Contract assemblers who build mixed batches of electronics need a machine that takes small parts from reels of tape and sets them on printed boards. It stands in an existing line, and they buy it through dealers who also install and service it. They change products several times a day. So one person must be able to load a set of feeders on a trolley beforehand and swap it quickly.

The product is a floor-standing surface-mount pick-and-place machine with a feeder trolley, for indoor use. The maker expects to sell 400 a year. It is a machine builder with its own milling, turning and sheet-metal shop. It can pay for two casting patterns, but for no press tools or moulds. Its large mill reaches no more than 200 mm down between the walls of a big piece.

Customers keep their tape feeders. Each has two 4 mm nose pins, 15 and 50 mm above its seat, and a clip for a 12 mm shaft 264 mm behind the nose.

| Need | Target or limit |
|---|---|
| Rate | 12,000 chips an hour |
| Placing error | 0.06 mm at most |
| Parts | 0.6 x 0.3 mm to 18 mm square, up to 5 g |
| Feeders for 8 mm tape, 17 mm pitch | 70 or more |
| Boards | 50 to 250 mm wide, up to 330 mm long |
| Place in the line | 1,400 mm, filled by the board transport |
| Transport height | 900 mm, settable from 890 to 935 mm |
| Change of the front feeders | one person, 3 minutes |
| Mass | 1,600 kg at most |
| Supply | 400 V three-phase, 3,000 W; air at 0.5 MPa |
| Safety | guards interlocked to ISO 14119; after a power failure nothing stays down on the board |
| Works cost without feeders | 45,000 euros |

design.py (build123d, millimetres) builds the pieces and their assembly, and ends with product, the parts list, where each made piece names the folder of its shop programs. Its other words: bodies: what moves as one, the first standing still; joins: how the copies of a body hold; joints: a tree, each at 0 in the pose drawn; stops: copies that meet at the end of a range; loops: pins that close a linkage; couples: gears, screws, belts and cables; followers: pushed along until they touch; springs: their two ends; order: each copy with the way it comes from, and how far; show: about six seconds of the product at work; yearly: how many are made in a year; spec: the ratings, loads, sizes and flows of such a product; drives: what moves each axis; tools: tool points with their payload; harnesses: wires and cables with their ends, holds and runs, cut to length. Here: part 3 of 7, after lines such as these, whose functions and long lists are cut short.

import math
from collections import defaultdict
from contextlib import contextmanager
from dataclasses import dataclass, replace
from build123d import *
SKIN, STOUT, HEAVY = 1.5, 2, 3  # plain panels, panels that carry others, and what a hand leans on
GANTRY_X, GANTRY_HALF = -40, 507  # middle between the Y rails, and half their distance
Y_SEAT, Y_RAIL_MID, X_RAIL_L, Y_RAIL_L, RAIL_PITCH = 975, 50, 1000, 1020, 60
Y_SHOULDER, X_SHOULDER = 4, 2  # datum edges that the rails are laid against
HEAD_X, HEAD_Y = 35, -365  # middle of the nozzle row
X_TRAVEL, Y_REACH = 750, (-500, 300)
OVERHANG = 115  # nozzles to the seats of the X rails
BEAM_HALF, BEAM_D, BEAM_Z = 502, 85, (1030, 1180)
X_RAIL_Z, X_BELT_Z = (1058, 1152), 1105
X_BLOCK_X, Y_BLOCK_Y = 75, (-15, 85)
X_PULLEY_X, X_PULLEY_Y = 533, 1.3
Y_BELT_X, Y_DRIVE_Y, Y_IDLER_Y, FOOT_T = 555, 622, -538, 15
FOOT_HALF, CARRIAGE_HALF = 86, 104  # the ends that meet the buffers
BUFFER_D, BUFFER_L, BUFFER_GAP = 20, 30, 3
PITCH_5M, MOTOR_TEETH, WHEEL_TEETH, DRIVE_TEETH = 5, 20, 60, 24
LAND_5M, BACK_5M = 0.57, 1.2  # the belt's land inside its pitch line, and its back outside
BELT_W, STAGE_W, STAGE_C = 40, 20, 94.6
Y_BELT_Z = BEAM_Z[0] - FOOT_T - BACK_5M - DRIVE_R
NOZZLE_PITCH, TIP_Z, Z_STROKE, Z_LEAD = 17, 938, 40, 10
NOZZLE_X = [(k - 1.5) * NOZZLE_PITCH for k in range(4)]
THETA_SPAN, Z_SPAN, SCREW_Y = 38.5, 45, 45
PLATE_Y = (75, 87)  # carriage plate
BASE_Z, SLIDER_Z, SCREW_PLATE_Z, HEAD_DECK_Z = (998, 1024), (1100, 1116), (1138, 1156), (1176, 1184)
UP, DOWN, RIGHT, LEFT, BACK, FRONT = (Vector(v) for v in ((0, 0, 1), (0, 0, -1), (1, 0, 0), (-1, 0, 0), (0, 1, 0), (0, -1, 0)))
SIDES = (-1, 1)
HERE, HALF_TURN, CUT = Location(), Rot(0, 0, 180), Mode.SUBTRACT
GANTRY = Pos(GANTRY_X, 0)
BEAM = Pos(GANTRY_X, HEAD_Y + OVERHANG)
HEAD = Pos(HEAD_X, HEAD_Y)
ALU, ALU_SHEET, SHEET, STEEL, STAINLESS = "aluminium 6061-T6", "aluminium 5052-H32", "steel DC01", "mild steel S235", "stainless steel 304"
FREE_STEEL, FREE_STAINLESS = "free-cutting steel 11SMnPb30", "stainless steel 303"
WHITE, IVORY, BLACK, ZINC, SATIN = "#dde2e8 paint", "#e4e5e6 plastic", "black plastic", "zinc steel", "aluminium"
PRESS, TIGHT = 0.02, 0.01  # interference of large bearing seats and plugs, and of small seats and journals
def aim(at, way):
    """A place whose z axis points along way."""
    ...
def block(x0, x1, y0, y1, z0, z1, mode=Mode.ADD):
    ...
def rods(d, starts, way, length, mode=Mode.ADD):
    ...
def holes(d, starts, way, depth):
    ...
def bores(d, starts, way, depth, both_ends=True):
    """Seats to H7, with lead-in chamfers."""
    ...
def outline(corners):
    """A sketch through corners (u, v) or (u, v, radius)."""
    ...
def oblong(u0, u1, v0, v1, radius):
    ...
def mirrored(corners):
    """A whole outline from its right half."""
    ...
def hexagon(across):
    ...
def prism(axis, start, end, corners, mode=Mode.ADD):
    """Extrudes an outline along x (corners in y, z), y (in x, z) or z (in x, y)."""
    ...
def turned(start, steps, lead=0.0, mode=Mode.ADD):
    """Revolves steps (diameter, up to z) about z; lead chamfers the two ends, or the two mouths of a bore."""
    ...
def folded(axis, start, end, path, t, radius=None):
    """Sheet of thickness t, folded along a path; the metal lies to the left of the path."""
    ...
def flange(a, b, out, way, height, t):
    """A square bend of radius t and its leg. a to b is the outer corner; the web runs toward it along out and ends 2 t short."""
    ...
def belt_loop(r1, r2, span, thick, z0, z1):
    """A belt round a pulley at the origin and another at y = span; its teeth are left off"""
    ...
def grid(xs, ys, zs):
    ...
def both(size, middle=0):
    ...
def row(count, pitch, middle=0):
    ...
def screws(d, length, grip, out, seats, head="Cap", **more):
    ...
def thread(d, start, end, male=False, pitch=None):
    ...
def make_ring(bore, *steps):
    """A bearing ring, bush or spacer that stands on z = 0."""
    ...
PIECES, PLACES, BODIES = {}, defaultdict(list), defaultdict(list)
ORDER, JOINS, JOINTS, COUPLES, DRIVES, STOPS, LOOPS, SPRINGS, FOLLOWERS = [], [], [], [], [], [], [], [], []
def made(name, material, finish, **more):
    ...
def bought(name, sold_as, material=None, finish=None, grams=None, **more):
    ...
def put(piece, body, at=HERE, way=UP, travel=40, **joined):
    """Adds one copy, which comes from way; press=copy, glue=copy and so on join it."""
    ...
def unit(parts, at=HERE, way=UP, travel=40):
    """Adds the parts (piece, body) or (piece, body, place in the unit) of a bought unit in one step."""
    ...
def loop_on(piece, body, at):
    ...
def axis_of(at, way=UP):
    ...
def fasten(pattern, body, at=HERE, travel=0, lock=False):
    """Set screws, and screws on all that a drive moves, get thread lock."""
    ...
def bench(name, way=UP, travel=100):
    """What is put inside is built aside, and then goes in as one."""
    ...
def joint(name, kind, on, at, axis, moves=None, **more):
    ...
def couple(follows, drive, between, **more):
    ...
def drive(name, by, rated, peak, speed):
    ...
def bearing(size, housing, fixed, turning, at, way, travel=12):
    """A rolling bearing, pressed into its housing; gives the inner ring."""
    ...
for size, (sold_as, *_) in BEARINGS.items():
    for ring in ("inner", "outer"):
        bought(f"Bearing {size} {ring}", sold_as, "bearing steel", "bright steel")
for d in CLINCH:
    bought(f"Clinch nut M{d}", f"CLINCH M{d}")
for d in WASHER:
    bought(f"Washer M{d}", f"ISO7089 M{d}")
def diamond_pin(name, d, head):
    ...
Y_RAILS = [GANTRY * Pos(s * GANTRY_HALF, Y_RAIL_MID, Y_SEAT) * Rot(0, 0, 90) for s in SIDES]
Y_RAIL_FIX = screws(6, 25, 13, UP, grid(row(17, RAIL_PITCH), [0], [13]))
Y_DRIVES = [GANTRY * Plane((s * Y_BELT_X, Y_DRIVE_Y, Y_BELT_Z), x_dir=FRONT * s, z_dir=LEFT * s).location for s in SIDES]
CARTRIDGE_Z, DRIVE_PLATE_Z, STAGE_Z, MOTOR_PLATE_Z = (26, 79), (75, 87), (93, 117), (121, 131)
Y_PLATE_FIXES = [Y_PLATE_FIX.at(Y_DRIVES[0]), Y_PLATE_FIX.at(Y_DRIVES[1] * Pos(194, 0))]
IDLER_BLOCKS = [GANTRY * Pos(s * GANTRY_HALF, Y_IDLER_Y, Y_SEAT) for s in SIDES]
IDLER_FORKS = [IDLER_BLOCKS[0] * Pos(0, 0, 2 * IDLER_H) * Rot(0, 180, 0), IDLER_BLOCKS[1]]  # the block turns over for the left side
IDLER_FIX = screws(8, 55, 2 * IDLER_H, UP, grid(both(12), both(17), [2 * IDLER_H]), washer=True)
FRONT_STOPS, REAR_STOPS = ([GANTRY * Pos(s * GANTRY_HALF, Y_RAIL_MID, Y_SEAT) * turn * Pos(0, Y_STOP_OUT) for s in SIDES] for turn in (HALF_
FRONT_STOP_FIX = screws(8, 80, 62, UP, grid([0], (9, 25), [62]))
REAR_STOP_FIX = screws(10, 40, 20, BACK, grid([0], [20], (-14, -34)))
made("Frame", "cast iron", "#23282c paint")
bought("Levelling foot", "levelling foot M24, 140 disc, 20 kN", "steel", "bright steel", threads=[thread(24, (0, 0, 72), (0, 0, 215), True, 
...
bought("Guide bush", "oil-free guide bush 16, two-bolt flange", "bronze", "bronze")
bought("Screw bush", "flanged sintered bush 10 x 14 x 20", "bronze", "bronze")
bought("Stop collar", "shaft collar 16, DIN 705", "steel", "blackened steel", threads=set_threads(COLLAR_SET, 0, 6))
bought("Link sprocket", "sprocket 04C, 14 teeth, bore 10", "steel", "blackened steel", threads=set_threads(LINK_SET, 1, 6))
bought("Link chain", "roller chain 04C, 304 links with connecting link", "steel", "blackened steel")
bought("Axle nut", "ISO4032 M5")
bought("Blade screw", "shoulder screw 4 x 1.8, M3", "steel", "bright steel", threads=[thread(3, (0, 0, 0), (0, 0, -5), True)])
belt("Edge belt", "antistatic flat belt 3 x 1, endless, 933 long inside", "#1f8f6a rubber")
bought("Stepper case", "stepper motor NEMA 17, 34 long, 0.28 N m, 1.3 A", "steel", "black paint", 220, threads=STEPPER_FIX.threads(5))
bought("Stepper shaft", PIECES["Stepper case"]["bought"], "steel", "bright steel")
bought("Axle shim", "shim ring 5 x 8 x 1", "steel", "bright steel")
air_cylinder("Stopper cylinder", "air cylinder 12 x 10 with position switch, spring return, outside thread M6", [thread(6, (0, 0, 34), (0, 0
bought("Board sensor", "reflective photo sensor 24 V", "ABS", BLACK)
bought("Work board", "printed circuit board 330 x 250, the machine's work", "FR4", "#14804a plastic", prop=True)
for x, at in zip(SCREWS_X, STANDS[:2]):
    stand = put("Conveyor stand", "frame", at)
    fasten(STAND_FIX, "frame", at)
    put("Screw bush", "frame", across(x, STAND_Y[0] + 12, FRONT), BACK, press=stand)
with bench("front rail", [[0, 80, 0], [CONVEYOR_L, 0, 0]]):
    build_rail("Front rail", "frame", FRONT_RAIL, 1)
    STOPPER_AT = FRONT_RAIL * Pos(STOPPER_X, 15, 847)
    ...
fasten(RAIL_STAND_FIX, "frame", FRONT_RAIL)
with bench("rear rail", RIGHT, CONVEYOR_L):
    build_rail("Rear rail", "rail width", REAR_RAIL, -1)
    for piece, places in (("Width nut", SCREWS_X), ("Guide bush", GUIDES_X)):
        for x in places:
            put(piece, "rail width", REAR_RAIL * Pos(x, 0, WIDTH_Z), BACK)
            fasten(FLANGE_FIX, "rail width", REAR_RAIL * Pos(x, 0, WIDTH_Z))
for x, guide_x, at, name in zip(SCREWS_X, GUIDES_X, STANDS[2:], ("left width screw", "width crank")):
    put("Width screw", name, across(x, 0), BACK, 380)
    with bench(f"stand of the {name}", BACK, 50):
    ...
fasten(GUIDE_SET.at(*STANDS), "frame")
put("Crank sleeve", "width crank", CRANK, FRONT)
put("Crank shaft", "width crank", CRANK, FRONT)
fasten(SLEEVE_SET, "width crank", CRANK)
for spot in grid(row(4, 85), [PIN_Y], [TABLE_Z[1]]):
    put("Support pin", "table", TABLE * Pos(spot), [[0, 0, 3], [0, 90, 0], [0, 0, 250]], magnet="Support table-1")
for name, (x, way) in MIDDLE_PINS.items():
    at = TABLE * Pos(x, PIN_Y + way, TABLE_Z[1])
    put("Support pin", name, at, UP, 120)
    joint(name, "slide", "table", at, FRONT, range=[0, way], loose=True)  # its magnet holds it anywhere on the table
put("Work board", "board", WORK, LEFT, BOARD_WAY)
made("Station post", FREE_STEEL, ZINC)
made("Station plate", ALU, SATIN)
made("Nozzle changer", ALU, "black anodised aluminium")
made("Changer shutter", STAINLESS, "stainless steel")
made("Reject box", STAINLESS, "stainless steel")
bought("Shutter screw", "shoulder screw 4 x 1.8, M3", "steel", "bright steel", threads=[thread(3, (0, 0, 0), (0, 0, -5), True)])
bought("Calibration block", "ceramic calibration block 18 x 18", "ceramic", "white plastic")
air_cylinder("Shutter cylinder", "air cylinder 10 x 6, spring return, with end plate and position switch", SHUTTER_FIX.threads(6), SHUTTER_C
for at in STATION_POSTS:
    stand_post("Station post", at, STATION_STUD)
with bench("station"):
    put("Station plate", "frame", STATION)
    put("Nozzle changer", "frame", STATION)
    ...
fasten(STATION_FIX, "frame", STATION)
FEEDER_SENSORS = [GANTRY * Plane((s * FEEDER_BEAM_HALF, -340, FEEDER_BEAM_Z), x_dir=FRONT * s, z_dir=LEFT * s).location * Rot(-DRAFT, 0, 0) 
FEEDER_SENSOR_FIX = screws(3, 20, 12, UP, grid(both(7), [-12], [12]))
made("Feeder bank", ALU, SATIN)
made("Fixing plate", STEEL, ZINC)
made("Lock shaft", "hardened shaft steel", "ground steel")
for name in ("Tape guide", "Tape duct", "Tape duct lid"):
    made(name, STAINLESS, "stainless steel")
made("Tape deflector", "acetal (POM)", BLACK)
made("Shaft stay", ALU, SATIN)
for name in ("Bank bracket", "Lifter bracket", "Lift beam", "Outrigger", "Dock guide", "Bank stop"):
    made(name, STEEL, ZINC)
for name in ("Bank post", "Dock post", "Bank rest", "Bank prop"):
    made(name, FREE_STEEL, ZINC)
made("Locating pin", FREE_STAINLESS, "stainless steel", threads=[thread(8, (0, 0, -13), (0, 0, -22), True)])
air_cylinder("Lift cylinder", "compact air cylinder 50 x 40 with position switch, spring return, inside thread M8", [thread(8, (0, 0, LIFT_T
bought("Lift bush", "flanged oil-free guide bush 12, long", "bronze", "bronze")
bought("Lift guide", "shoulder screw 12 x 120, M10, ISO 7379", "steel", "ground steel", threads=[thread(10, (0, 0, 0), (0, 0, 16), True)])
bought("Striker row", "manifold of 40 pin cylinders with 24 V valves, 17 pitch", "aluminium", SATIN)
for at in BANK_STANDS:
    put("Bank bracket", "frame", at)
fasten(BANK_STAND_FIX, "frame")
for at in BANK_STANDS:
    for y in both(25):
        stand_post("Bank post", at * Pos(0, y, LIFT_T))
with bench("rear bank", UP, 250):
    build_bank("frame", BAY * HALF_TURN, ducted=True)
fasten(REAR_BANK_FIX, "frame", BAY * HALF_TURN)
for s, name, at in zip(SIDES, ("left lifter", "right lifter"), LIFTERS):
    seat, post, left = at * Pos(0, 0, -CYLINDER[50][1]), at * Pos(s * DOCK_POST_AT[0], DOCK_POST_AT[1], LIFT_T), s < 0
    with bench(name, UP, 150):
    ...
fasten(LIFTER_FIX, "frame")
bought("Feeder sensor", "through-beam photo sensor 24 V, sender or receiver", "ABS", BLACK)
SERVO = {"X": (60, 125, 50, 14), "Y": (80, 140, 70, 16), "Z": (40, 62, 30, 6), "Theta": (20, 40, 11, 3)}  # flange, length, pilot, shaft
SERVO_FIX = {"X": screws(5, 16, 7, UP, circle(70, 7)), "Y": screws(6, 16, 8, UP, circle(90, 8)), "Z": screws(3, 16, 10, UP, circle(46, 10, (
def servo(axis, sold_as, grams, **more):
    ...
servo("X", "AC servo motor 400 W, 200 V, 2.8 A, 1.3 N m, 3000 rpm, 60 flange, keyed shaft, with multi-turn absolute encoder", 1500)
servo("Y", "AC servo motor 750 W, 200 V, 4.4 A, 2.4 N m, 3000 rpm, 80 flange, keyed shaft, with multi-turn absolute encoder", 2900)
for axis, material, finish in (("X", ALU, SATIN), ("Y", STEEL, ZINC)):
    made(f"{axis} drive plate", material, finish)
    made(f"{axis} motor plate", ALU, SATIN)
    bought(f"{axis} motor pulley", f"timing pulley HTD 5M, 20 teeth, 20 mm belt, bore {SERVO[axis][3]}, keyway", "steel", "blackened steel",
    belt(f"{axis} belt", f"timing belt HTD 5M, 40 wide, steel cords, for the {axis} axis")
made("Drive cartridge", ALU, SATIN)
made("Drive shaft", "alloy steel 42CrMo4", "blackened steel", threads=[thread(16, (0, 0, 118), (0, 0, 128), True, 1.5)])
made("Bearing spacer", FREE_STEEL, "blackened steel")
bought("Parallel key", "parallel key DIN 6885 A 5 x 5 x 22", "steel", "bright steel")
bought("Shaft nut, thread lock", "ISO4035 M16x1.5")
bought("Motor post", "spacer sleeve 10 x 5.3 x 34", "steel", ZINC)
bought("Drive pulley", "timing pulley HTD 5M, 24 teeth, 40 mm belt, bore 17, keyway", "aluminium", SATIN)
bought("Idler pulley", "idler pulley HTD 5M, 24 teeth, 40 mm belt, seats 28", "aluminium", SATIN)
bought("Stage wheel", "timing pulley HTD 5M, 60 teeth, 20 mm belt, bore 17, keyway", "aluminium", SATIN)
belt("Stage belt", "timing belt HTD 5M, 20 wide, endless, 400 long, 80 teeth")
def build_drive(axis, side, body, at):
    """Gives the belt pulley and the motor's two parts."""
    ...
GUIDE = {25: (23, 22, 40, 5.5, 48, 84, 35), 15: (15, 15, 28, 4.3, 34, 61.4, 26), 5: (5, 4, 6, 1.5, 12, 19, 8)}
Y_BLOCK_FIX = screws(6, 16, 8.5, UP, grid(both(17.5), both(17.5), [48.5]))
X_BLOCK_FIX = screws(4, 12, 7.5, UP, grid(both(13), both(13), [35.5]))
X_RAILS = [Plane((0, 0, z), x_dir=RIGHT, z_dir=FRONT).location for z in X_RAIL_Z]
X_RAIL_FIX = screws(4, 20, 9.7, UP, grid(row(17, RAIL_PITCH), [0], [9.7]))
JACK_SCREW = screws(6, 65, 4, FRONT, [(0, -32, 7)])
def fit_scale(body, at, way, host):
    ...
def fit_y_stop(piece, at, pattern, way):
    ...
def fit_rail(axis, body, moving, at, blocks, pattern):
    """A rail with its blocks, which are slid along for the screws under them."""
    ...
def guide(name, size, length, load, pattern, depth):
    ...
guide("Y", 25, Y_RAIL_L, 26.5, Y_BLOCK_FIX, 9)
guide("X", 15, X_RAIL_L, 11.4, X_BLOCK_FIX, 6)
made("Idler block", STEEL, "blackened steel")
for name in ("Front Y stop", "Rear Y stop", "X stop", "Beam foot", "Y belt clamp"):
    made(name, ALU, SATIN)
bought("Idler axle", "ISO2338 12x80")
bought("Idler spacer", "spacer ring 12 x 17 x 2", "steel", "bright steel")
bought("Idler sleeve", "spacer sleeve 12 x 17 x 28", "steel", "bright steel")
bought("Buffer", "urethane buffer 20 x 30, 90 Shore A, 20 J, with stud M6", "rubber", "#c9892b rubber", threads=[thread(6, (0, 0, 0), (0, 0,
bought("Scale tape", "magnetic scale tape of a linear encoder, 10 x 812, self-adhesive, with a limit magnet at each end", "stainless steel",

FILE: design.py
bought("Limit magnet", PIECES["Scale tape"]["bought"], "ferrite", "#b3261e paint")

Y_BLOCKS = [Pos(HEAD_Y + OVERHANG + y - Y_RAIL_MID, 0) for y in Y_BLOCK_Y]
Y_PULLEYS, Y_MOTORS = [], []
for side, s in enumerate(SIDES):
    fit_rail("Y", "frame", "beam", Y_RAILS[side], Y_BLOCKS, Y_RAIL_FIX)
    fit_scale("frame", Y_RAILS[side] * Pos(0, s * 18.5), LEFT * s, FRAME)
    fit_y_stop("Front Y stop", FRONT_STOPS[side], FRONT_STOP_FIX, UP)
    fit_y_stop("Rear Y stop", REAR_STOPS[side], REAR_STOP_FIX, BACK)
    with bench(f"Y drive {side + 1}", BACK, 150):
        pulley, motor = build_drive("Y", side, "frame", Y_DRIVES[side])
    fasten(Y_PLATE_FIXES[side], "frame", travel=300, lock=True)
    Y_PULLEYS.append(pulley)
    Y_MOTORS.append(motor)
    name, at = f"Y {('left', 'right')[side]}", GANTRY * aim((s * Y_BELT_X, Y_IDLER_Y, Y_BELT_Z), LEFT * s)
    with bench(f"{name} idler in its fork"):
        fork = put("Idler block", "frame", IDLER_FORKS[side])
        with bench(f"{name} idler"):
            idler = put("Idler pulley", f"{name} idler", at)
            bearing("6001", idler, f"{name} idler", "frame", at * Pos(0, 0, -22), RIGHT * s)
            put("Idler sleeve", "frame", at * Pos(0, 0, -14), LEFT * s)
            bearing("6001", idler, f"{name} idler", "frame", at * Pos(0, 0, 14), LEFT * s)
        for z in (-24, 22):
            put("Idler spacer", "frame", at * Pos(0, 0, z))
        put("Idler axle", "frame", at * Pos(0, 0, -32), RIGHT * s, 85, press=fork)
    fasten(IDLER_FIX, "frame", IDLER_BLOCKS[side])
    joint(f"{name} idler", "hinge", "frame", at, LEFT * s)
    couple(f"{name} idler", f"{name} pulley", [idler, pulley], belt=loop_on("Y belt", "frame", Plane(at.position, x_dir=DOWN, z_dir=RIGHT).location), ratio=1)
fasten(JACK_SCREW.at(*IDLER_FORKS), "frame")


# ---------------------------------------------------------------- Beam

FOOT_MID, RIB_PITCH, BEAM_PARTING = sum(Y_BLOCK_Y) / 2, 140, 33
BEAM_FEET = [Pos(0, FOOT_MID, BEAM_Z[0]) * turn * Pos(GANTRY_HALF, 0) for turn in (HALF_TURN, HERE)]
BELT_OUT, X_DATUM_Z = Y_BELT_X - GANTRY_HALF, X_RAIL_Z[0] - GUIDE[15][0] / 2
BEAM_FIX = screws(6, 25, FOOT_T, DOWN, grid((-40, -68), both(20), [-FOOT_T]))
Y_CLAMP_FIX = screws(4, 25, FOOT_T, UP, [(BELT_OUT - 27, 0, 0), *grid([BELT_OUT + 25], both(30), [0])])
CLAMP_TEETH = 16  # eight for each end of a belt
CLAMP_HALF = CLAMP_TEETH * PITCH_5M / 2 + 0.8
BEAM_DOWELS = grid([-54], both(20), [0])  # in the left foot they square the beam to the datum rail; the right foot finds its own place
Y_READER_FIX = screws(3, 16, 10, DOWN, grid((-32, -46), [0], [-FOOT_T - 10]))
X_STOP_FIX = screws(5, 35, 24, UP, grid([0], both(12), [24]))
X_STOP_L, X_STOP_Y = 16, FOOT_MID + OVERHANG - sum(PLATE_Y) / 2
X_STOP_OUT = X_TRAVEL / 2 + CARRIAGE_HALF + BUFFER_GAP + BUFFER_L + X_STOP_L / 2 - GANTRY_HALF
X_DRIVES = [Pos(s * X_PULLEY_X, X_PULLEY_Y, X_BELT_Z) for s in SIDES]
X_PLATE_FIX = screws(6, 25, 12, UP, grid((62, 95), (17, 62), [DRIVE_PLATE_Z[1]]), washer=True)
X_PLATE_FIXES = X_PLATE_FIX.at(X_DRIVES[0], X_DRIVES[1] * Pos(-157, 0))
X_TROUGH_FIX = screws(4, 12, STOUT, BACK, grid(row(4, 2 * RIB_PITCH), [BEAM_D + STOUT], [1075]))
Y_CHAIN_ARM_FIX = screws(5, 12, 3, BACK, grid((440, 485), [BEAM_D + 3], [1162]))


def beam_hollows():
    """The belt's channel in the face and the pockets between the ribs at the back"""
    prism("x", *both(BEAM_HALF + 20), [(-10, X_BELT_Z - 33), (28, X_BELT_Z - 31, 5), (28, X_BELT_Z + 31, 5), (-10, X_BELT_Z + 33)], CUT)
    with BuildSketch(Plane.XZ.offset(-BEAM_D - 10)) as pockets:
        with Locations(*[(x, X_BELT_Z) for x in row(6, RIB_PITCH)]):
            RectangleRounded(RIB_PITCH - 12, 128, 12)
        with Locations(*[(x, X_BELT_Z) for x in both(458)]):
            RectangleRounded(64, 94, 12)
    extrude(pockets.sketch, amount=BEAM_D + 10 - 38, taper=2, mode=CUT)
    fillet(edges().filter_by_position(Axis.Y, 37.9, 38.1), 4)


def beam_outside(stock):
    """With stock it is the pattern, whose top and underside have draft like the ends."""
    ys = (-stock, BEAM_PARTING, BEAM_D + stock)
    leans = [abs(y - BEAM_PARTING) * math.tan(math.radians(1.5)) for y in ys]
    prism("z", BEAM_Z[0] - 10, BEAM_Z[1] + 10, mirrored([(BEAM_HALF + 1 - lean, y) for y, lean in zip(ys, leans)]))
    halves = [(y, (BEAM_Z[1] - BEAM_Z[0]) / 2 + (stock + 1 - lean if stock else 0)) for y, lean in zip(ys, leans)]
    prism("x", *both(BEAM_HALF + 10), [(y, X_BELT_Z + s * half) for s in SIDES for y, half in halves[::s]], Mode.INTERSECT)


def make_beam():
    with BuildPart() as beam:
        beam_outside(0)
        block(*both(BEAM_HALF), -X_SHOULDER, 0, BEAM_Z[0], X_DATUM_Z)
        beam_hollows()
        holes(8, [(BEAM_FEET[0] * Pos(spot)).position for spot in BEAM_DOWELS], UP, 12)
        for pattern in (X_RAIL_FIX.at(*X_RAILS), BEAM_FIX.at(*BEAM_FEET), X_PLATE_FIXES, X_TROUGH_FIX, Y_CHAIN_ARM_FIX):
            pattern.tap()
    return beam.part


def make_beam_foot():
    with BuildPart() as foot:
        half = [(-80, 35, 5), (-24, 35, 10), (-24, FOOT_HALF, 2), (26, FOOT_HALF, 3), (26, 50, 12), (78, CLAMP_HALF + 2, 5)]
        prism("z", -FOOT_T, 0, [*half, *[(x, -y, r) for x, y, r in reversed(half)]])
        Y_BLOCK_FIX.at(*[Pos(0, y - FOOT_MID, -FOOT_T - GUIDE[25][2]) for y in Y_BLOCK_Y]).clear(7)
        BEAM_FIX.clear()
        bores(8, BEAM_DOWELS, DOWN, FOOT_T, False)
        Y_CLAMP_FIX.clear()
        Y_READER_FIX.tap(FOOT_T)
        X_STOP_FIX.at(*[Pos(X_STOP_OUT, y) for y in both(X_STOP_Y)]).tap(FOOT_T)
    return foot.part


def belt_bed(at, teeth):
    """A clamp's toothed bed along x, in which the belt's two ends meet; it squeezes the belt's back by 0.2."""
    depth = LAND_5M + BACK_5M - 0.2
    with Locations(at):
        Box((teeth + 3) * PITCH_5M, BELT_W + 1, 2 * depth, mode=CUT)
    with BuildSketch(Plane(at)) as grooves:
        with GridLocations(PITCH_5M, 0, teeth, 1):
            SlotCenterToCenter(BELT_W, 3.2, rotation=90)
    extrude(grooves.sketch, amount=-depth - 2.2, mode=CUT)


def make_y_belt_clamp():
    with BuildPart() as clamp:
        half = [(15, 7, 3), (25, 7, 3), (25, CLAMP_HALF, 1), (78, CLAMP_HALF, 3)]
        prism("z", -FOOT_T - 10, -FOOT_T, [*half, *[(x, -y, r) for x, y, r in reversed(half)]])
        belt_bed(Pos(BELT_OUT, 0, -FOOT_T) * Rot(0, 0, 90), CLAMP_TEETH)
        Y_CLAMP_FIX.tap(10)
    return clamp.part


def make_y_reader():
    with BuildPart() as reader:
        prism("y", -7, 7, [(-14, -FOOT_T), (-52, -FOOT_T), (-52, -25), (-24, -25), (-24, -53), (-14, -53)])
        Y_READER_FIX.clear()
    return reader.part


def make_x_stop():
    with BuildPart() as stop:
        prism("z", 0, X_STOP_FIX.grip, oblong(*both(X_STOP_L / 2), -17, 17, 2))
        holes(6, [(-X_STOP_L / 2, 0, X_STOP_FIX.grip / 2)], RIGHT, X_STOP_L)
        X_STOP_FIX.clear()
    return stop.part


made("Beam", "aluminium A356", "#56687a paint")
bought("Y reader", "read head of a magnetic linear encoder, 1 um, with home mark sensor and two limit switches, angled", "aluminium", "black paint")
for at in BEAM_FEET:
    put("Beam foot", "beam", BEAM * at)
fasten(Y_BLOCK_FIX.at(*Y_BLOCKS).at(*Y_RAILS), "beam")
for s, at in zip(SIDES, BEAM_FEET):
    put("Y belt clamp", "beam", BEAM * at, [[0, 0, -3], [s * 80, 0, 0]])
    fasten(Y_CLAMP_FIX, "beam", BEAM * at)
    put("Y reader", "beam", BEAM * at, LEFT * s)
    fasten(Y_READER_FIX, "beam", BEAM * at)
    stop = BEAM * Pos(s * (GANTRY_HALF + X_STOP_OUT), FOOT_MID - X_STOP_Y, BEAM_Z[0])
    put("X stop", "beam", stop)
    fasten(X_STOP_FIX, "beam", stop)
    put("Buffer", "beam", stop * aim((-s * X_STOP_L / 2, 0, X_STOP_FIX.grip / 2), LEFT * s), LEFT * s, 12)
X_BLOCKS = [Pos(x, 0) for x in both(X_BLOCK_X, HEAD_X - GANTRY_X)]
X_PULLEYS, X_MOTORS = [], []
bought("Beam dowel", "ISO2338 8x20")
diamond_pin("Beam diamond pin", 8, 10)

for name, spot in zip(("Beam dowel", "Beam diamond pin"), BEAM_DOWELS):
    put(name, "beam", BEAM * BEAM_FEET[0] * Plane(Vector(spot) + UP * 10, x_dir=BACK, z_dir=DOWN).location, press="Beam foot-1")
put("Beam", "beam", BEAM)
fasten(BEAM_FIX.at(*BEAM_FEET), "beam", BEAM, 100)
for at in FEEDER_SENSORS:
    put("Feeder sensor", "frame", at, axis_of(at))
    fasten(FEEDER_SENSOR_FIX, "frame", at)
fit_scale("beam", BEAM * X_RAILS[1] * Pos(0, 16), FRONT, "Beam-1")
for side in (0, 1):
    fit_rail("X", "beam", "head", BEAM * X_RAILS[side], X_BLOCKS, X_RAIL_FIX)
for side in (0, 1):
    with bench(f"X drive {side + 1}", UP, 120):
        pulley, motor = build_drive("X", side, "beam", BEAM * X_DRIVES[side])
    X_PULLEYS.append(pulley)
    X_MOTORS.append(motor)
fasten(X_PLATE_FIXES, "beam", BEAM)
loop_on("X belt", "beam", BEAM * X_DRIVES[0] * Rot(0, 0, -90))

PULLEY_RATIO = 360 / (DRIVE_TEETH * PITCH_5M)  # degrees a millimetre
joint("Y", "slide", "frame", BEAM * Pos(0, 0, Y_SEAT), BACK, "beam", range=[y - HEAD_Y for y in Y_REACH])
joint("X", "slide", "beam", HEAD * Pos(0, OVERHANG, X_BELT_Z), RIGHT, "head", range=list(both(X_TRAVEL / 2, GANTRY_X - HEAD_X)))
for side, s in enumerate(SIDES):
    couple(f"Y {('left', 'right')[side]} pulley", "Y", [Y_PULLEYS[side], f"Y belt clamp-{side + 1}"], belt=f"Y belt-{side + 1}", ratio=s * PULLEY_RATIO)
couple("X left pulley", "X", [X_PULLEYS[0], "X belt clamp-1"], belt="X belt-1", ratio=PULLEY_RATIO)
couple("X right pulley", "X left pulley", X_PULLEYS[::-1], belt="X belt-1", ratio=1)
# At 40 mm a turn and 93% through the belts; the ratings are those of both motors of the axis, of which one is named
drive("Y", Y_MOTORS[0], 700, 2100, 1500)
drive("X", X_MOTORS[0], 380, 1140, 1500)


# ---------------------------------------------------------------- Head

SPINDLES = [Pos(x, 0) for x in NOZZLE_X]
THETA_TURNS = [HALF_TURN, HERE, HALF_TURN, HERE]  # the theta motors stand in front and behind in turn
THETA_MOTORS = [at * turn * Pos(0, THETA_SPAN, BASE_Z[1]) for at, turn in zip(SPINDLES, THETA_TURNS)]
Z_BELTS = [at * Pos(0, SCREW_Y, SCREW_PLATE_Z[1] + 1) * Rot(0, 0, angle) for at, angle in zip(SPINDLES, (90, 160, -160, -90))]
Z_MOTORS = [Pos(*tuple((at * Pos(0, Z_SPAN)).position)[:2], HEAD_DECK_Z[1]) for at in Z_BELTS]
Z_RAIL_L, Z_GROOVE, Z_GROOVE_ROOM = 67, 1, 0.2  # each rail lies in a groove of the carriage plate, against one of its walls
Z_RAIL = Plane((0, PLATE_Y[0] + Z_GROOVE, 1104), x_dir=UP, z_dir=FRONT).location
Z_BLOCK = Pos(22, 0)
BAR_Y, BAR_Z, RELEASE_X, SPRING_X = 20, (1053, 1059), 50, (-46, 147)  # the cylinder stands midway between the springs
CAMERA_X, EJECTOR_X, EJECTOR_Z = -77, row(4, NOZZLE_PITCH, 105), (1095, HEAD_DECK_Z[0])
COVER_X, COVER_Y, COVER_Z = (-103, 140), -100, (1165, 1315)
UNION_Z = SLIDER_Z[1] + 14

CARRIAGE_FIX = X_BLOCK_FIX.at(*[Pos(0, OVERHANG) * rail * Pos(x, 0) for rail in X_RAILS for x in both(X_BLOCK_X)])
X_CLAMP_FIX = screws(4, 25, 16.5, FRONT, grid(both(NOZZLE_PITCH), [PLATE_Y[0] + 4.5], both(25, X_BELT_Z)))
X_READER_FIX = screws(3, 16, 8.5, FRONT, grid(both(NOZZLE_PITCH), [PLATE_Y[0] + 3.5], [1168]))
Z_RAIL_FIX = screws(2, 6, 1.8, UP, grid(row(3, 15, -9), [0], [1.8]))
Z_BLOCK_FIX = screws(2, 6, 4, UP, grid([2], both(4.2), [10]))
BALL_NUT_FIX = screws(3, 8, 3, UP, grid([0], both(10, SCREW_Y), [SLIDER_Z[1] + 3]))
SCREW_PLATE_FIX = screws(4, 25, 16, FRONT, grid(both(42), [PLATE_Y[0] - 16], [sum(SCREW_PLATE_Z) / 2]))
BASE_FIX = screws(5, 20, 12, BACK, grid((-38, 8.5, 42), [PLATE_Y[1]], [1006]))
LASER_FIX = screws(4, 20, 12, BACK, [(-35, PLATE_Y[1], 985), (35, PLATE_Y[1], 985), (0, PLATE_Y[1], 972)])
LASER_PIN = (0, PLATE_Y[0], 987)
BASE_PINS, CAMERA_PINS = grid((-22, 28), [PLATE_Y[0]], [1014]), grid(both(10, CAMERA_X), [PLATE_Y[0]], [1119])
SCREW_PLATE_PINS = grid(both(51), [PLATE_Y[0]], [sum(SCREW_PLATE_Z) / 2])
DECK_FIX = screws(5, 16, 8, UP, grid((-98, -34, 34, 98), [sum(PLATE_Y) / 2], [HEAD_DECK_Z[1]]))
THETA_FIX = screws(2, 5, 2, UP, grid(both(8), [0], [2]), "Sunk")
THETA_PLATE_FIX = screws(3, 8, 2, UP, grid(both(8), [17], [2]))
CAMERA_BRACKET_FIX = screws(5, 20, 10, FRONT, grid(both(14, CAMERA_X), [PLATE_Y[0] - 10], [X_BELT_Z]))
CAMERA_FIX = screws(4, 16, 10, UP, grid(both(14, CAMERA_X), [10], [1125]))
EJECTOR_FIX = screws(3, 12, 4.5, UP, grid([0], (-12, 12), [HEAD_DECK_Z[1] - 3.5]))
RELEASE_FIX = screws(3, 16, 8, UP, grid([RELEASE_X + 3], (2, 10), [HEAD_DECK_Z[1]]))
BAR_FIX = screws(3, 12, 6, DOWN, [(RELEASE_X, BAR_Y, BAR_Z[0])])
COUPLING_SET = screws(3, 3, 0, FRONT, [(0, -5, SLIDER_Z[0] - 9)], "Set")
COLLAR_SETS = [screws(3, 3, 0, way, [way * 8 + UP * 11.5], "Set") for way in (FRONT, BACK)]
GLAND = 0.8  # depth for an O-ring of 1 mm cord
PLUNGER = aim((0, -2.2, TIP_Z + 20), FRONT)

# Small pulleys: teeth, pitch, belt width, hub, bore, where the set screw's tip stands
SMALL_PULLEY = {"Screw pulley": (18, 2, 4, 12, 4, 2), "Z motor pulley": (18, 2, 4, 12, 6, 2.5), "Theta motor pulley": (15, 1.5, 4, 8, 3, 1), "Spindle pulley": (30, 1.5, 4, 16, 10, 5)}
SMALL_LAND = 0.25


def pulley_sets(name):
    return COLLAR_SETS if name == "Spindle pulley" else [screws(3, 3, 0, RIGHT, [(SMALL_PULLEY[name][5] + 3, 0, 11.5)], "Set")]


def make_small_pulley(name):
    teeth, pitch, width, hub, bore, _ = SMALL_PULLEY[name]
    with BuildPart() as pulley:
        turned(0, [(bore + 1.7, 1)])
        if name == "Z motor pulley":  # no flanges, so that the belt slips on
            turned(1, [(2 * (pitch_radius(teeth, pitch) - SMALL_LAND), width + 4)])
        else:
            toothed_wheel(teeth, pitch, SMALL_LAND, 1, width + 4, 0.9)
        turned(width + 4, [(hub, 15)])
        holes(bore + 0.02, [(0, 0, 0)], UP, 15)
        for pattern in pulley_sets(name):
            pattern.cut(3, 2, -4)
    return pulley.part


def make_small_belt(first, second, span):
    r1, r2 = (pitch_radius(*SMALL_PULLEY[name][:2]) - SMALL_LAND for name in (first, second))
    with BuildPart() as loop:
        belt_loop(r1, r2, span, 0.7, 2.5, 2.5 + SMALL_PULLEY[first][2])
    return loop.part


def make_carriage_plate():
    with BuildPart() as plate:
        prism("y", *PLATE_Y, mirrored([(50, 964, 6), (50, 1020, 10), (CARRIAGE_HALF, 1031, 2), (CARRIAGE_HALF, HEAD_DECK_Z[0])]))
        with BuildSketch(Plane(Z_RAIL)):
            with Locations(*[(0, x + Z_GROOVE_ROOM / 2) for x in NOZZLE_X]):
                SlotCenterToCenter(Z_RAIL_L, GUIDE[5][0] + Z_GROOVE_ROOM)
        extrude(amount=Z_GROOVE, mode=CUT)
        for pattern in (CARRIAGE_FIX, X_CLAMP_FIX, X_READER_FIX):
            pattern.clear(5)
        BASE_FIX.clear()
        LASER_FIX.clear()
        bores(6, [LASER_PIN, *BASE_PINS, *CAMERA_PINS, *SCREW_PLATE_PINS], BACK, 12, False)
        SCREW_PLATE_FIX.tap(12)
        CAMERA_BRACKET_FIX.tap(12)
        Z_RAIL_FIX.at(Z_RAIL).at(*SPINDLES).tap()
        DECK_FIX.tap()
    return plate.part


def make_x_belt_pad():
    with BuildPart() as pad:
        prism("y", PLATE_Y[1], PLATE_Y[1] + 9, oblong(*both(CLAMP_HALF + 4), *both(29.5, X_BELT_Z), 3))
        X_CLAMP_FIX.clear()
    return pad.part


def make_x_belt_clamp():
    face = PLATE_Y[1] + 9
    with BuildPart() as clamp:
        prism("y", face, face + 10, oblong(*both(CLAMP_HALF), *both(29.5, X_BELT_Z), 3))
        belt_bed(Plane((0, face, X_BELT_Z), x_dir=RIGHT, z_dir=FRONT).location, CLAMP_TEETH)
        X_CLAMP_FIX.tap(10)
    return clamp.part


def make_x_reader():
    with BuildPart() as reader:
        block(-32, 32, PLATE_Y[1], OVERHANG - 2, 1162, 1175)
        X_READER_FIX.tap(9)
    return reader.part


def make_z_slider():
    back = Z_RAIL.position.Y - GUIDE[5][2]
    with BuildPart() as slider:
        prism("z", *SLIDER_Z, mirrored([(8, -8, 4), (8, back)]))
        block(-8, 8, back - 4, back, SLIDER_Z[1], SCREW_PLATE_Z[0] - 1)  # it meets the screw plate with the block still on its rail
        bores(9 - TIGHT, [(0, 0, SLIDER_Z[0])], UP, 16)
        bores(12, [(0, SCREW_Y, SLIDER_Z[0])], UP, 16)
        BALL_NUT_FIX.tap()
        Z_BLOCK_FIX.at(Z_RAIL * Z_BLOCK).clear()
    return slider.part


def make_ball_screw():
    with BuildPart() as screw:
        turned(1052, [(6, SCREW_PLATE_Z[0] - 1), (4 + TIGHT / 2, SCREW_PLATE_Z[1] + 16)], 0.3)
    return screw.part


def make_ball_nut():
    with BuildPart() as nut:
        rods(11.98, [(0, SCREW_Y, SLIDER_Z[0])], UP, 16)
        prism("z", SLIDER_Z[1], SLIDER_Z[1] + 3, oblong(-7, 7, *both(13.5, SCREW_Y), 5))
        holes(6.04, [(0, SCREW_Y, SLIDER_Z[0])], UP, 20)
        BALL_NUT_FIX.clear()
    return nut.part


def make_screw_plate():
    with BuildPart() as plate:
        prism("z", *SCREW_PLATE_Z, mirrored([(34, SCREW_Y - 9, 3), (34, PLATE_Y[0] - 16, 3.5), (57, PLATE_Y[0] - 16), (57, PLATE_Y[0])]))
        holes(6, SCREW_PLATE_PINS, FRONT, 16)
        bores(9 - TIGHT, grid(NOZZLE_X, [SCREW_Y], [SCREW_PLATE_Z[0]]), UP, 18)
        SCREW_PLATE_FIX.clear()
    return plate.part


def make_bearing_base():
    with BuildPart() as base:
        prism("z", *BASE_Z, mirrored([(48, -62, 6), (48, PLATE_Y[0])]))
        for at in THETA_MOTORS:
            prism("z", *BASE_Z, oblong(*both(12, at.position.X), *both(12, at.position.Y), 5.5), CUT)
        bores(15 - TIGHT, grid(NOZZLE_X, [0], [BASE_Z[0]]), UP, 26)
        THETA_PLATE_FIX.at(*THETA_MOTORS).tap()
        BASE_FIX.tap()
        holes(6, BASE_PINS, FRONT, 8)
    return base.part


def make_theta_plate():
    with BuildPart() as plate:
        prism("z", 0, 2, oblong(-15, 15, -11, 22, 2))
        holes(SERVO["Theta"][2] + 0.2, [(0, 0, 0)], UP, 2)
        THETA_FIX.clear()
        THETA_PLATE_FIX.slots(BACK, 1)  # to tension the belt
    return plate.part


def make_theta_case():
    size, length, pilot, shaft = SERVO["Theta"]
    with BuildPart() as case:
        prism("z", -length, 0, oblong(*both(size / 2), *both(size / 2), 3))
        turned(0, [(pilot, 0.8)])
        holes(shaft + 0.1, [(0, 0, 1)], DOWN, 32)
        THETA_FIX.tap(4)
    return case.part


def make_spline_housing():
    with BuildPart() as housing:
        turned(BASE_Z[0] - 4, [(11.6, BASE_Z[0] - 1), (10 + TIGHT, BASE_Z[1] + 17)], 0.3)
        turned(BASE_Z[0] - 4, [(8, BASE_Z[0] + 12), (5, BASE_Z[1] + 17)], 0.3, CUT)
    return housing.part


def make_spindle_coupling():
    low, high = SLIDER_Z
    with BuildPart() as coupling:
        turned(low - 13, [(10, low - 2), (5.8, low - 1), (4 + TIGHT / 2, high + 7)], 0.3)
        turned(low - 13, [(4.05, low - 5 + GLAND), (2, high + 7)], mode=CUT)
        COUPLING_SET.tap(4)
    return coupling.part


def make_union_rotor():
    with BuildPart() as rotor:
        prism("z", 0, 8, hexagon(5.2))
        turned(8, [(4, 13)])
        turned(0, [(4, 7), (1.5, 13)], mode=CUT)
    return rotor.part


def make_union_elbow():
    with BuildPart() as elbow:
        turned(8.2, [(9, 18)])
        rods(8, [(0, 0, 13)], FRONT, 14)
        holes(4.06, [(0, 0, 8)], UP, 6.5)
        holes(2.5, [(0, 0, 13)], FRONT, 14)
    return elbow.part


def make_nozzle_shaft():
    with BuildPart() as shaft:
        turned(TIP_Z + 15, [(11, TIP_Z + 25), (8, TIP_Z + 42)], 0.4)
        turned(TIP_Z + 15, [(5, TIP_Z + 23), (3.7, TIP_Z + 28), (2, TIP_Z + 32), (4.05, TIP_Z + 42)], mode=CUT)
        revolve(Plane.XZ * outline([(0, TIP_Z + 23), (2.5, TIP_Z + 23), (0, TIP_Z + 24.5)]), Axis.Z, mode=CUT)  # leads the nozzle's O-ring in
        holes(3, [(0, 0, TIP_Z + 20)], FRONT, 6)
    return shaft.part


def make_nozzle():
    with BuildPart() as nozzle:
        tip = [(0.3, 0), (0.6, 0), (0.8, 4), (2.5, 7), (2.5, 11), (6, 11), (6, 13), (3, 13), (3, 15)]
        shank = [(2.48, 15), (2.48, 18.4), (2.2, 19), (2.2, 21), (2.48, 21.6), (2.48, 22.6)]  # grooved for the ball plunger
        spigot = [(1.82, 22.6), (1.82, 24.8), (1.05, 24.8), (1.05, 26.2), (1.82, 26.2), (1.82, 27.2), (0.3, 27.2)]  # grooved for the O-ring
        revolve(Plane.XZ * outline(tip + shank + spigot), Axis.Z)
    return nozzle.part


def make_o_ring():
    with BuildPart() as ring:
        Torus(1.5, 0.5)
    return ring.part


def make_ball_plunger():
    with BuildPart() as plunger:
        turned(0, [(1.5, 0.6), (3, 4)], 0.3)
    return plunger.part


def make_release_bar():
    """It steps back behind the ejectors, which it passes at the top of its stroke."""
    left, right, (y0, y1) = SPRING_X[0] - SPRING_D / 2, SPRING_X[1] + SPRING_D / 2, both(6, BAR_Y)
    x0, x1, step = EJECTOR_X[0] - 9.5, EJECTOR_X[-1] + 9.5, 10
    corners = [(left, y0), (x0, y0), (x0, y0 + step), (x1, y0 + step), (x1, y0), (right, y0), (right, y1 + step), (x0 - 14, y1 + step), (x0 - 14, y1), (left, y1)]
    with BuildPart() as bar:
        prism("z", *BAR_Z, [(*corner, 3) for corner in corners])
        holes(3, grid(SPRING_X, [BAR_Y], [BAR_Z[0]]), UP, 6)
        BAR_FIX.clear()
    return bar.part


def make_release_barrel():
    with BuildPart() as barrel:
        block(*both(9.5, RELEASE_X), -2, BAR_Y + 10, 1104, HEAD_DECK_Z[0])
        holes(6.1, [(RELEASE_X, BAR_Y, 1104)], UP, 66)
        RELEASE_FIX.tap(10)
    return barrel.part


def make_release_rod():
    with BuildPart() as rod:
        rods(6, [(RELEASE_X, BAR_Y, BAR_Z[1])], UP, 66)
        BAR_FIX.tap(8)
    return rod.part


# The two springs lift the bar and its sliders; their hooks bear in the posts' eyes, this far from bar and deck
SPRING_D, SPRING_WIRE, HOOK_Z = 15, 1.4, 3
SPRING_L = HEAD_DECK_Z[0] - BAR_Z[1] - 2 * HOOK_Z


def make_spring_post():
    with BuildPart() as post:
        turned(-6, [(3, 0), (SPRING_D, HOOK_Z), (SPRING_D - 2 * SPRING_WIRE - 0.1, HOOK_Z + 3)], 0.3)
        for s in SIDES:
            block(*both(SPRING_D), s * 2, s * SPRING_D, 0, HOOK_Z + 3, CUT)  # flats, for the hook
        holes(2, [(0, -SPRING_D / 2, HOOK_Z - 1)], BACK, SPRING_D)
    return post.part


def make_lift_spring():
    return make_ring(SPRING_D - 2 * SPRING_WIRE, (SPRING_D, SPRING_L))


def make_laser_unit():
    with BuildPart() as laser:
        prism("z", 928, 962, oblong(-48, 48, -62, PLATE_Y[0], 5))
        prism("z", 928, 962, oblong(-42, 42, -22, 22, 3), CUT)
        block(-43, 43, PLATE_Y[0] - 12, PLATE_Y[0], 962, 995)
        holes(6.02, [LASER_PIN], FRONT, 7)
        LASER_FIX.tap(10)
    return laser.part


def make_camera_bracket():
    with BuildPart() as bracket:
        prism("x", *both(21, CAMERA_X), [(0, 1115), (PLATE_Y[0] - 10, 1115), (PLATE_Y[0] - 10, 1095), (PLATE_Y[0], 1095), (PLATE_Y[0], 1125), (0, 1125)])
        CAMERA_BRACKET_FIX.clear()
        holes(6, CAMERA_PINS, FRONT, 8)
        CAMERA_FIX.clear()
    return bracket.part


def make_mark_camera():
    with BuildPart() as camera:
        prism("z", 1050, 1115, oblong(*both(20, CAMERA_X), -20, 20, 3))
        rods(28, [(CAMERA_X, 0, 1050)], DOWN, 50)
        prism("z", 945, 1000, oblong(*both(18, CAMERA_X), -24, 24, 4))  # coaxial light
        rods(36, [(CAMERA_X, 0, 945)], DOWN, 10)  # ring light
        holes(24, [(CAMERA_X, 0, 935)], UP, 20)
        CAMERA_FIX.tap(8)
    return camera.part


def make_ejector():
    with BuildPart() as ejector:
        block(-7.5, 7.5, -18, 22, *EJECTOR_Z)
        rods(9, [(0, -18, UNION_Z - Z_STROKE / 2)], FRONT, 5)
        block(-5, 5, -24, -18, 1135, 1165)  # valve
        EJECTOR_FIX.tap(9)
    return ejector.part


def make_ejector_manifold():
    with BuildPart() as manifold:
        block(EJECTOR_X[0] - 7.5, EJECTOR_X[-1] + 7.5, 22, 33, 1116, 1140)
        rods(10, grid((85, 124), [33], [1128]), BACK, 3)
    return manifold.part


AMP_W, AMP_H, AMP_Y = 112, 104, -34
AMPS = [Plane((x, AMP_Y, 1252), x_dir=RIGHT, z_dir=FRONT).location for x in both(58, sum(COVER_X) / 2)]
AMP_FIX = screws(3, 12, 7.6, UP, grid(both(AMP_W / 2 - 5), both(AMP_H / 2 - 5), [1.6]), sheet=STOUT)
AMP_BRACKET_FIX = screws(4, 8, STOUT, UP, grid((-85, 18, 122), [-40], [HEAD_DECK_Z[1] + STOUT]), "Button")
X_CHAIN_ARM_FIX = screws(4, 10, 3, UP, grid(both(14), [62], [HEAD_DECK_Z[1] + 3]))
COVER_FIXES = [screws(3, 8, SKIN, way, grid([x], (-85, -55), [sum(HEAD_DECK_Z) / 2]), "Button") for x, way in zip(COVER_X, (LEFT, RIGHT))]
GUARD_FIX = screws(3, 8, HEAVY, DOWN, grid(both(18, 5), [-84], [HEAD_DECK_Z[0] - HEAVY]), "Button")


def make_head_deck():
    x0, x1, tip = COVER_X[0] + SKIN, COVER_X[1] - SKIN, SPRING_X[1] + SPRING_D / 2
    ear = [(x1, BAR_Y - 10, 6), (tip, BAR_Y - 10, 3), (tip, BAR_Y + 10, 6)]  # for the right spring
    with BuildPart() as deck:
        prism("z", *HEAD_DECK_Z, [(x0, -94, 3), (x1, -94, 3), *ear, (CARRIAGE_HALF, 50, 12), (CARRIAGE_HALF, PLATE_Y[1]), (-CARRIAGE_HALF, PLATE_Y[1]), (-CARRIAGE_HALF, 0), (x0, -20)])
        for xs in ((-88, 4), (32, 125)):
            prism("z", *HEAD_DECK_Z, oblong(*xs, -78, -52, 8), CUT)  # cable ways
        holes(SERVO["Z"][2] + 2, [at.position for at in Z_MOTORS], DOWN, 8)  # each motor shifts 0.75 either way on its screws, to tension its belt
        holes(3, grid(SPRING_X, [BAR_Y], [HEAD_DECK_Z[0]]), UP, 8)
        for pattern in (SERVO_FIX["Z"].at(*Z_MOTORS), AMP_BRACKET_FIX, X_CHAIN_ARM_FIX, GUARD_FIX):
            pattern.tap(8)
        for pattern in COVER_FIXES:
            pattern.tap()
        DECK_FIX.clear()
        RELEASE_FIX.clear()
        EJECTOR_FIX.at(*[Pos(x, 0) for x in EJECTOR_X]).clear(4)
    return deck.part


def make_amplifier_bracket():
    with BuildPart() as bracket:
        folded("x", COVER_X[0] + 6, COVER_X[1] - 6, [(-48, HEAD_DECK_Z[1]), (AMP_Y + 8, HEAD_DECK_Z[1]), (AMP_Y + 8, 1305)], STOUT)
        for at in AMPS:
            prism("y", AMP_Y, AMP_Y + 10, oblong(*both(40, at.position.X), 1215, 1290, 6), CUT)
        AMP_BRACKET_FIX.clear()
        AMP_FIX.at(*AMPS).clinch()
    return bracket.part


def make_head_cover():
    (x0, x1), (z0, z1) = COVER_X, COVER_Z
    with BuildPart() as cover:
        folded("x", x0 + 2 * SKIN, x1 - 2 * SKIN, [(COVER_Y + 30, z1), (COVER_Y, z1), (COVER_Y, z0)], SKIN)
        for x, top, out, pattern in zip(COVER_X, (z1 - 6, z1 - 62), (LEFT, RIGHT), COVER_FIXES):
            flange((x, COVER_Y, z0), (x, COVER_Y, top), out, BACK, 55, SKIN)
            pattern.clear()
        prism("y", COVER_Y, COVER_Y + SKIN, oblong(x1 - 10, x1 + 24, z1 - 58, z1 - 6, 3))  # an ear in front of the cables
        holes(8, grid(row(13, 16, (x0 + x1) / 2), [COVER_Y], row(4, 18, 1265)), BACK, SKIN)
    return cover.part


def make_head_guard():
    y, top = COVER_Y + 3, HEAD_DECK_Z[0]
    with BuildPart() as guard:
        folded("x", *both(30, 5), [(y + 21, top), (y, top), (y, 1130)], HEAVY)
        prism("y", y, y + HEAVY, [(x + 5, *rest) for x, *rest in mirrored([(50, 1035, 5), (50, 1105, 5), (30, 1130)])])
        holes(7, [*grid(row(6, 15, 5), [y], row(3, 18, 1068)), *grid(both(15, 5), [y], (1122, 1145))], BACK, HEAVY)
        GUARD_FIX.clear()
    return guard.part


for name in ("Carriage plate", "X belt pad", "X belt clamp", "Z slider", "Screw plate", "Head deck"):
    made(name, ALU, SATIN)
for name in ("Bearing base", "Camera bracket"):
    made(name, ALU, "black anodised aluminium")
for name in ("Spline housing", "Nozzle shaft"):
    made(name, FREE_STAINLESS, "stainless steel")
made("Spindle coupling", FREE_STAINLESS, "stainless steel")
made("Theta plate", STAINLESS, "stainless steel")
made("Release bar", STEEL, ZINC)
made("Lift spring", "spring steel", "bright steel")
made("Amplifier bracket", ALU_SHEET, SATIN)
made("Head cover", ALU_SHEET, "#5f8aa6 paint")
made("Head guard", ALU_SHEET, "#8794a8 paint")
servo("Z", "AC servo motor 30 W, 24 V, 1.8 A, 0.1 N m, 3000 rpm, 40 flange, with multi-turn absolute SSI encoder", 280)
servo("Theta", "AC servo motor 10 W, 24 V, 0.8 A, 0.03 N m, 3000 rpm, 20 flange, with multi-turn absolute SSI encoder", 70, threads=THETA_FIX.threads(4))
guide("Z", 5, Z_RAIL_L, 0.6, Z_BLOCK_FIX, 3)
for name, (teeth, pitch, width, hub, bore, tip) in SMALL_PULLEY.items():
    bought(name, f"timing pulley {pitch} mm pitch, {teeth} teeth, {width} mm belt, bore {bore}", "aluminium", SATIN, threads=[t for p in pulley_sets(name) for t in set_threads(p, tip + 3 - hub / 2, tip + 3 - bore / 2)])
belt("Z belt", "timing belt GT2, 4 wide, endless, 126 long")
belt("Theta belt", "timing belt 1.5 mm pitch, 4 wide, endless, 111 long")
for name in ("Ball screw", "Ball nut"):
    bought(name, "miniature ball screw and nut 6 x 10, thread 85 long", "bearing steel", "bright steel")
for name in ("Spline shaft", "Spline nut"):
    bought(name, "hollow ball spline 4 x 125 with nut 8 x 16", "bearing steel", "ground steel")
bought("Union rotor", "rotary push-in elbow M4, for 4 mm hose", "brass", "nickel", threads=[thread(4, (0, 0, 0), (0, 0, 7))])
bought("Union elbow", PIECES["Union rotor"]["bought"], "PBT", BLACK)
bought("Nozzle", "sprung vacuum nozzle with ceramic tip, shank 5", "stainless steel", "#2f9e63 paint")
bought("O-ring", "ORING 2x1")
bought("Ball plunger", "ball plunger M3 x 4", "stainless steel", "bright steel", threads=[thread(3, (0, 0, 4), (0, 0, 0.6), True)])
bought("Spring post", "spring anchor post M3", "steel", "bright steel", threads=[thread(3, (0, 0, 0), (0, 0, -6), True)])
air_cylinder("Release cylinder", "air cylinder 16 x 40, non-rotating rod, with valve and sensor", BAR_FIX.threads(8), RELEASE_FIX.threads(10))
bought("X reader", "read head of a magnetic linear encoder, 1 um, with home mark sensor and two limit switches", "aluminium", "black paint", threads=X_READER_FIX.threads(9))
bought("Laser unit", "laser align sensor for four nozzles, 24 V", "aluminium", "#1d1f22 paint", 650, threads=LASER_FIX.threads(10))
for name, length in (("Laser pin", 16), ("Head dowel", 16), ("Screw plate dowel", 24)):
    bought(name, f"ISO2338 6x{length}")
diamond_pin("Head diamond pin", 6, 6)
diamond_pin("Screw plate diamond pin", 6, 16)
bought("Mark camera", "mark camera with lens and LED lights, 24 V", "aluminium", "#1d1f22 paint", 380, threads=CAMERA_FIX.threads(8))
bought("Ejector", "manifold of four vacuum ejectors, each with 24 V valve, filter and sensor", "PBT", "#2c3640 plastic", 75, threads=EJECTOR_FIX.threads(9))
bought("Ejector manifold", PIECES["Ejector"]["bought"], "aluminium", SATIN)
bought("Board spacer", "spacer sleeve 6 x 3.2 x 6", "PA6", "white plastic")
made("Amplifier board", "FR4", "green")


def fit_pulley(name, body, at, way):
    pulley = put(name, body, at, way, 18)
    for pattern in pulley_sets(name):
        fasten(pattern, body, at)
    return pulley


def flanged_bearing(size, housing, fixed, turning, at, face, way):
    """One of a pair in a through bore. The lower goes in first, and a tube through the open bore backs its inner ring
    while the shaft is pressed in; the upper goes on last, under a sleeve that bears on both rings."""
    return bearing(size, housing, fixed, turning, at * aim((0, 0, face + way.Z), -way), way, 22)

def screw_bearings(face, way):
    for k, spindle in enumerate(SPINDLES, 1):
        ring = flanged_bearing("F684", "Screw plate-1", "head", f"Z{k} screw", HEAD * spindle * Pos(0, SCREW_Y), face, way)
        JOINS.append([ring, f"Ball screw-{k}", "press"])


def pin_pair(name, spots, head, travel=40):
    for kind, spot in zip(("dowel", "diamond pin"), spots):
        seat = Plane(Vector(spot) + FRONT * head, x_dir=RIGHT, z_dir=BACK).location
        put(f"{name} {kind}", "head", HEAD * seat, FRONT, travel, press="Carriage plate-1")


with bench("carriage", FRONT):
    put("Carriage plate", "head", HEAD)
    put("Laser pin", "head", HEAD * aim(Vector(LASER_PIN) + FRONT * 6, BACK), FRONT, press="Carriage plate-1")
    for spots in (BASE_PINS, CAMERA_PINS):
        pin_pair("Head", spots, 6)
    put("X reader", "head", HEAD, BACK)
    fasten(X_READER_FIX, "head", HEAD)
fasten(CARRIAGE_FIX, "head", HEAD)
put("X belt pad", "head", HEAD, RIGHT, 150)
put("X belt clamp", "head", HEAD, RIGHT, 150)
fasten(X_CLAMP_FIX, "head", HEAD)
for k, spindle in enumerate(SPINDLES, 1):
    at, lift, turn = HEAD * spindle, f"Z{k}", f"theta {k}"
    unit([("Z rail", "head"), ("Z block", lift, Z_BLOCK)], at * Z_RAIL, FRONT)
    fasten(Z_RAIL_FIX, "head", at * Z_RAIL)
    with bench(f"slider {k}", FRONT):
        slider = put("Z slider", lift, at)
        lower = flanged_bearing("F684", slider, lift, turn, at, SLIDER_Z[0], DOWN)
        coupling = put("Spindle coupling", turn, at, DOWN)
        upper = flanged_bearing("F684", slider, lift, turn, at, SLIDER_Z[1], UP)
        JOINS.extend([ring, coupling, "press"] for ring in (lower, upper))
        unit([("Union rotor", turn), ("Union elbow", lift)], at * Pos(0, 0, SLIDER_Z[1] + 1))
    fasten(Z_BLOCK_FIX, lift, at * Z_RAIL * Z_BLOCK)
    unit([("Ball nut", lift), ("Ball screw", f"{lift} screw", Pos(0, SCREW_Y))], at, UP, 70)
    fasten(BALL_NUT_FIX, lift, at)
with bench("screw plate"):
    put("Screw plate", "head", HEAD)
    screw_bearings(SCREW_PLATE_Z[0], DOWN)
fasten(SCREW_PLATE_FIX, "head", HEAD)
pin_pair("Screw plate", SCREW_PLATE_PINS, 16, 26)
screw_bearings(SCREW_PLATE_Z[1], UP)
for k, at in enumerate(Z_BELTS, 1):
    fit_pulley("Screw pulley", f"Z{k} screw", HEAD * Pos(at.position) * Rot(0, 0, -90), UP)

with bench("head deck"):
    put("Head deck", "head", HEAD)
    for x in SPRING_X:
        put("Spring post", "head", HEAD * aim((x, BAR_Y, HEAD_DECK_Z[0]), DOWN), DOWN)
    RELEASE = unit([("Release cylinder barrel", "head"), ("Release cylinder rod", "release bar")], HEAD, DOWN)
    fasten(RELEASE_FIX, "head", HEAD)
    unit([("Ejector manifold", "head"), *[("Ejector", "head", Pos(x, 0)) for x in EJECTOR_X]], HEAD, DOWN)
    fasten(EJECTOR_FIX.at(*[Pos(x, 0) for x in EJECTOR_X]), "head", HEAD)
    for k, seat in enumerate(Z_MOTORS, 1):
        motor = unit([("Z servo case", "head"), ("Z servo shaft", f"Z{k} motor", Rot(0, 0, -90) * Rot(180, 0, 0))], HEAD * seat)
        fasten(SERVO_FIX["Z"], "head", HEAD * seat)
        fit_pulley("Z motor pulley", f"Z{k} motor", HEAD * seat * Pos(0, 0, SCREW_PLATE_Z[1] + 1 - HEAD_DECK_Z[1]) * Rot(0, 0, -90), DOWN)
        drive(f"Z{k}", motor, 54, 150, 500)
fasten(DECK_FIX, "head", HEAD)
with bench("release bar", DOWN, 20):
    put("Release bar", "release bar", HEAD)
    for x in SPRING_X:
        put("Spring post", "release bar", HEAD * Pos(x, BAR_Y, BAR_Z[1]))
        ends = [HEAD * Pos(x, BAR_Y, BAR_Z[1] + HOOK_Z + length) for length in (0, SPRING_L)]
        SPRINGS.append({"copy": put("Lift spring", "head", ends[0]), "from": ["release bar", list(ends[0].position)], "to": ["head", list(ends[1].position)]})
fasten(BAR_FIX, "release bar", HEAD)

with bench("bearing base", FRONT, 140):
    put("Bearing base", "head", HEAD)
    for k, (spindle, seat) in enumerate(zip(SPINDLES, THETA_MOTORS), 1):
        at, sleeve = HEAD * spindle, f"theta {k} housing"
        lower = flanged_bearing("F6700", "Bearing base-1", "head", sleeve, at, BASE_Z[0], DOWN)
        housing = put("Spline housing", sleeve, at, DOWN, 50)
        upper = flanged_bearing("F6700", "Bearing base-1", "head", sleeve, at, BASE_Z[1], UP)
        JOINS.extend([ring, housing, "press"] for ring in (lower, upper))
        fit_pulley("Spindle pulley", sleeve, at * Pos(0, 0, BASE_Z[1] + 1), UP)  # it is the housing's thrust collar too
    for k, (spindle, turn, seat) in enumerate(zip(SPINDLES, THETA_TURNS, THETA_MOTORS), 1):
        with bench(f"theta motor {k}", UP, 50):
            put("Theta plate", "head", HEAD * seat)
            motor = unit([("Theta servo case", "head"), ("Theta servo shaft", f"theta {k} motor")], HEAD * seat, DOWN)
            fasten(THETA_FIX, "head", HEAD * seat)
            fit_pulley("Theta motor pulley", f"theta {k} motor", HEAD * seat * Pos(0, 0, 1), UP)
        fasten(THETA_PLATE_FIX, "head", HEAD * seat)
        loop_on("Theta belt", "head", HEAD * spindle * turn * Pos(0, 0, BASE_Z[1] + 1))
        drive(f"theta {k}", motor, 0.055, 0.16, 1800)
fasten(BASE_FIX, "head", HEAD)
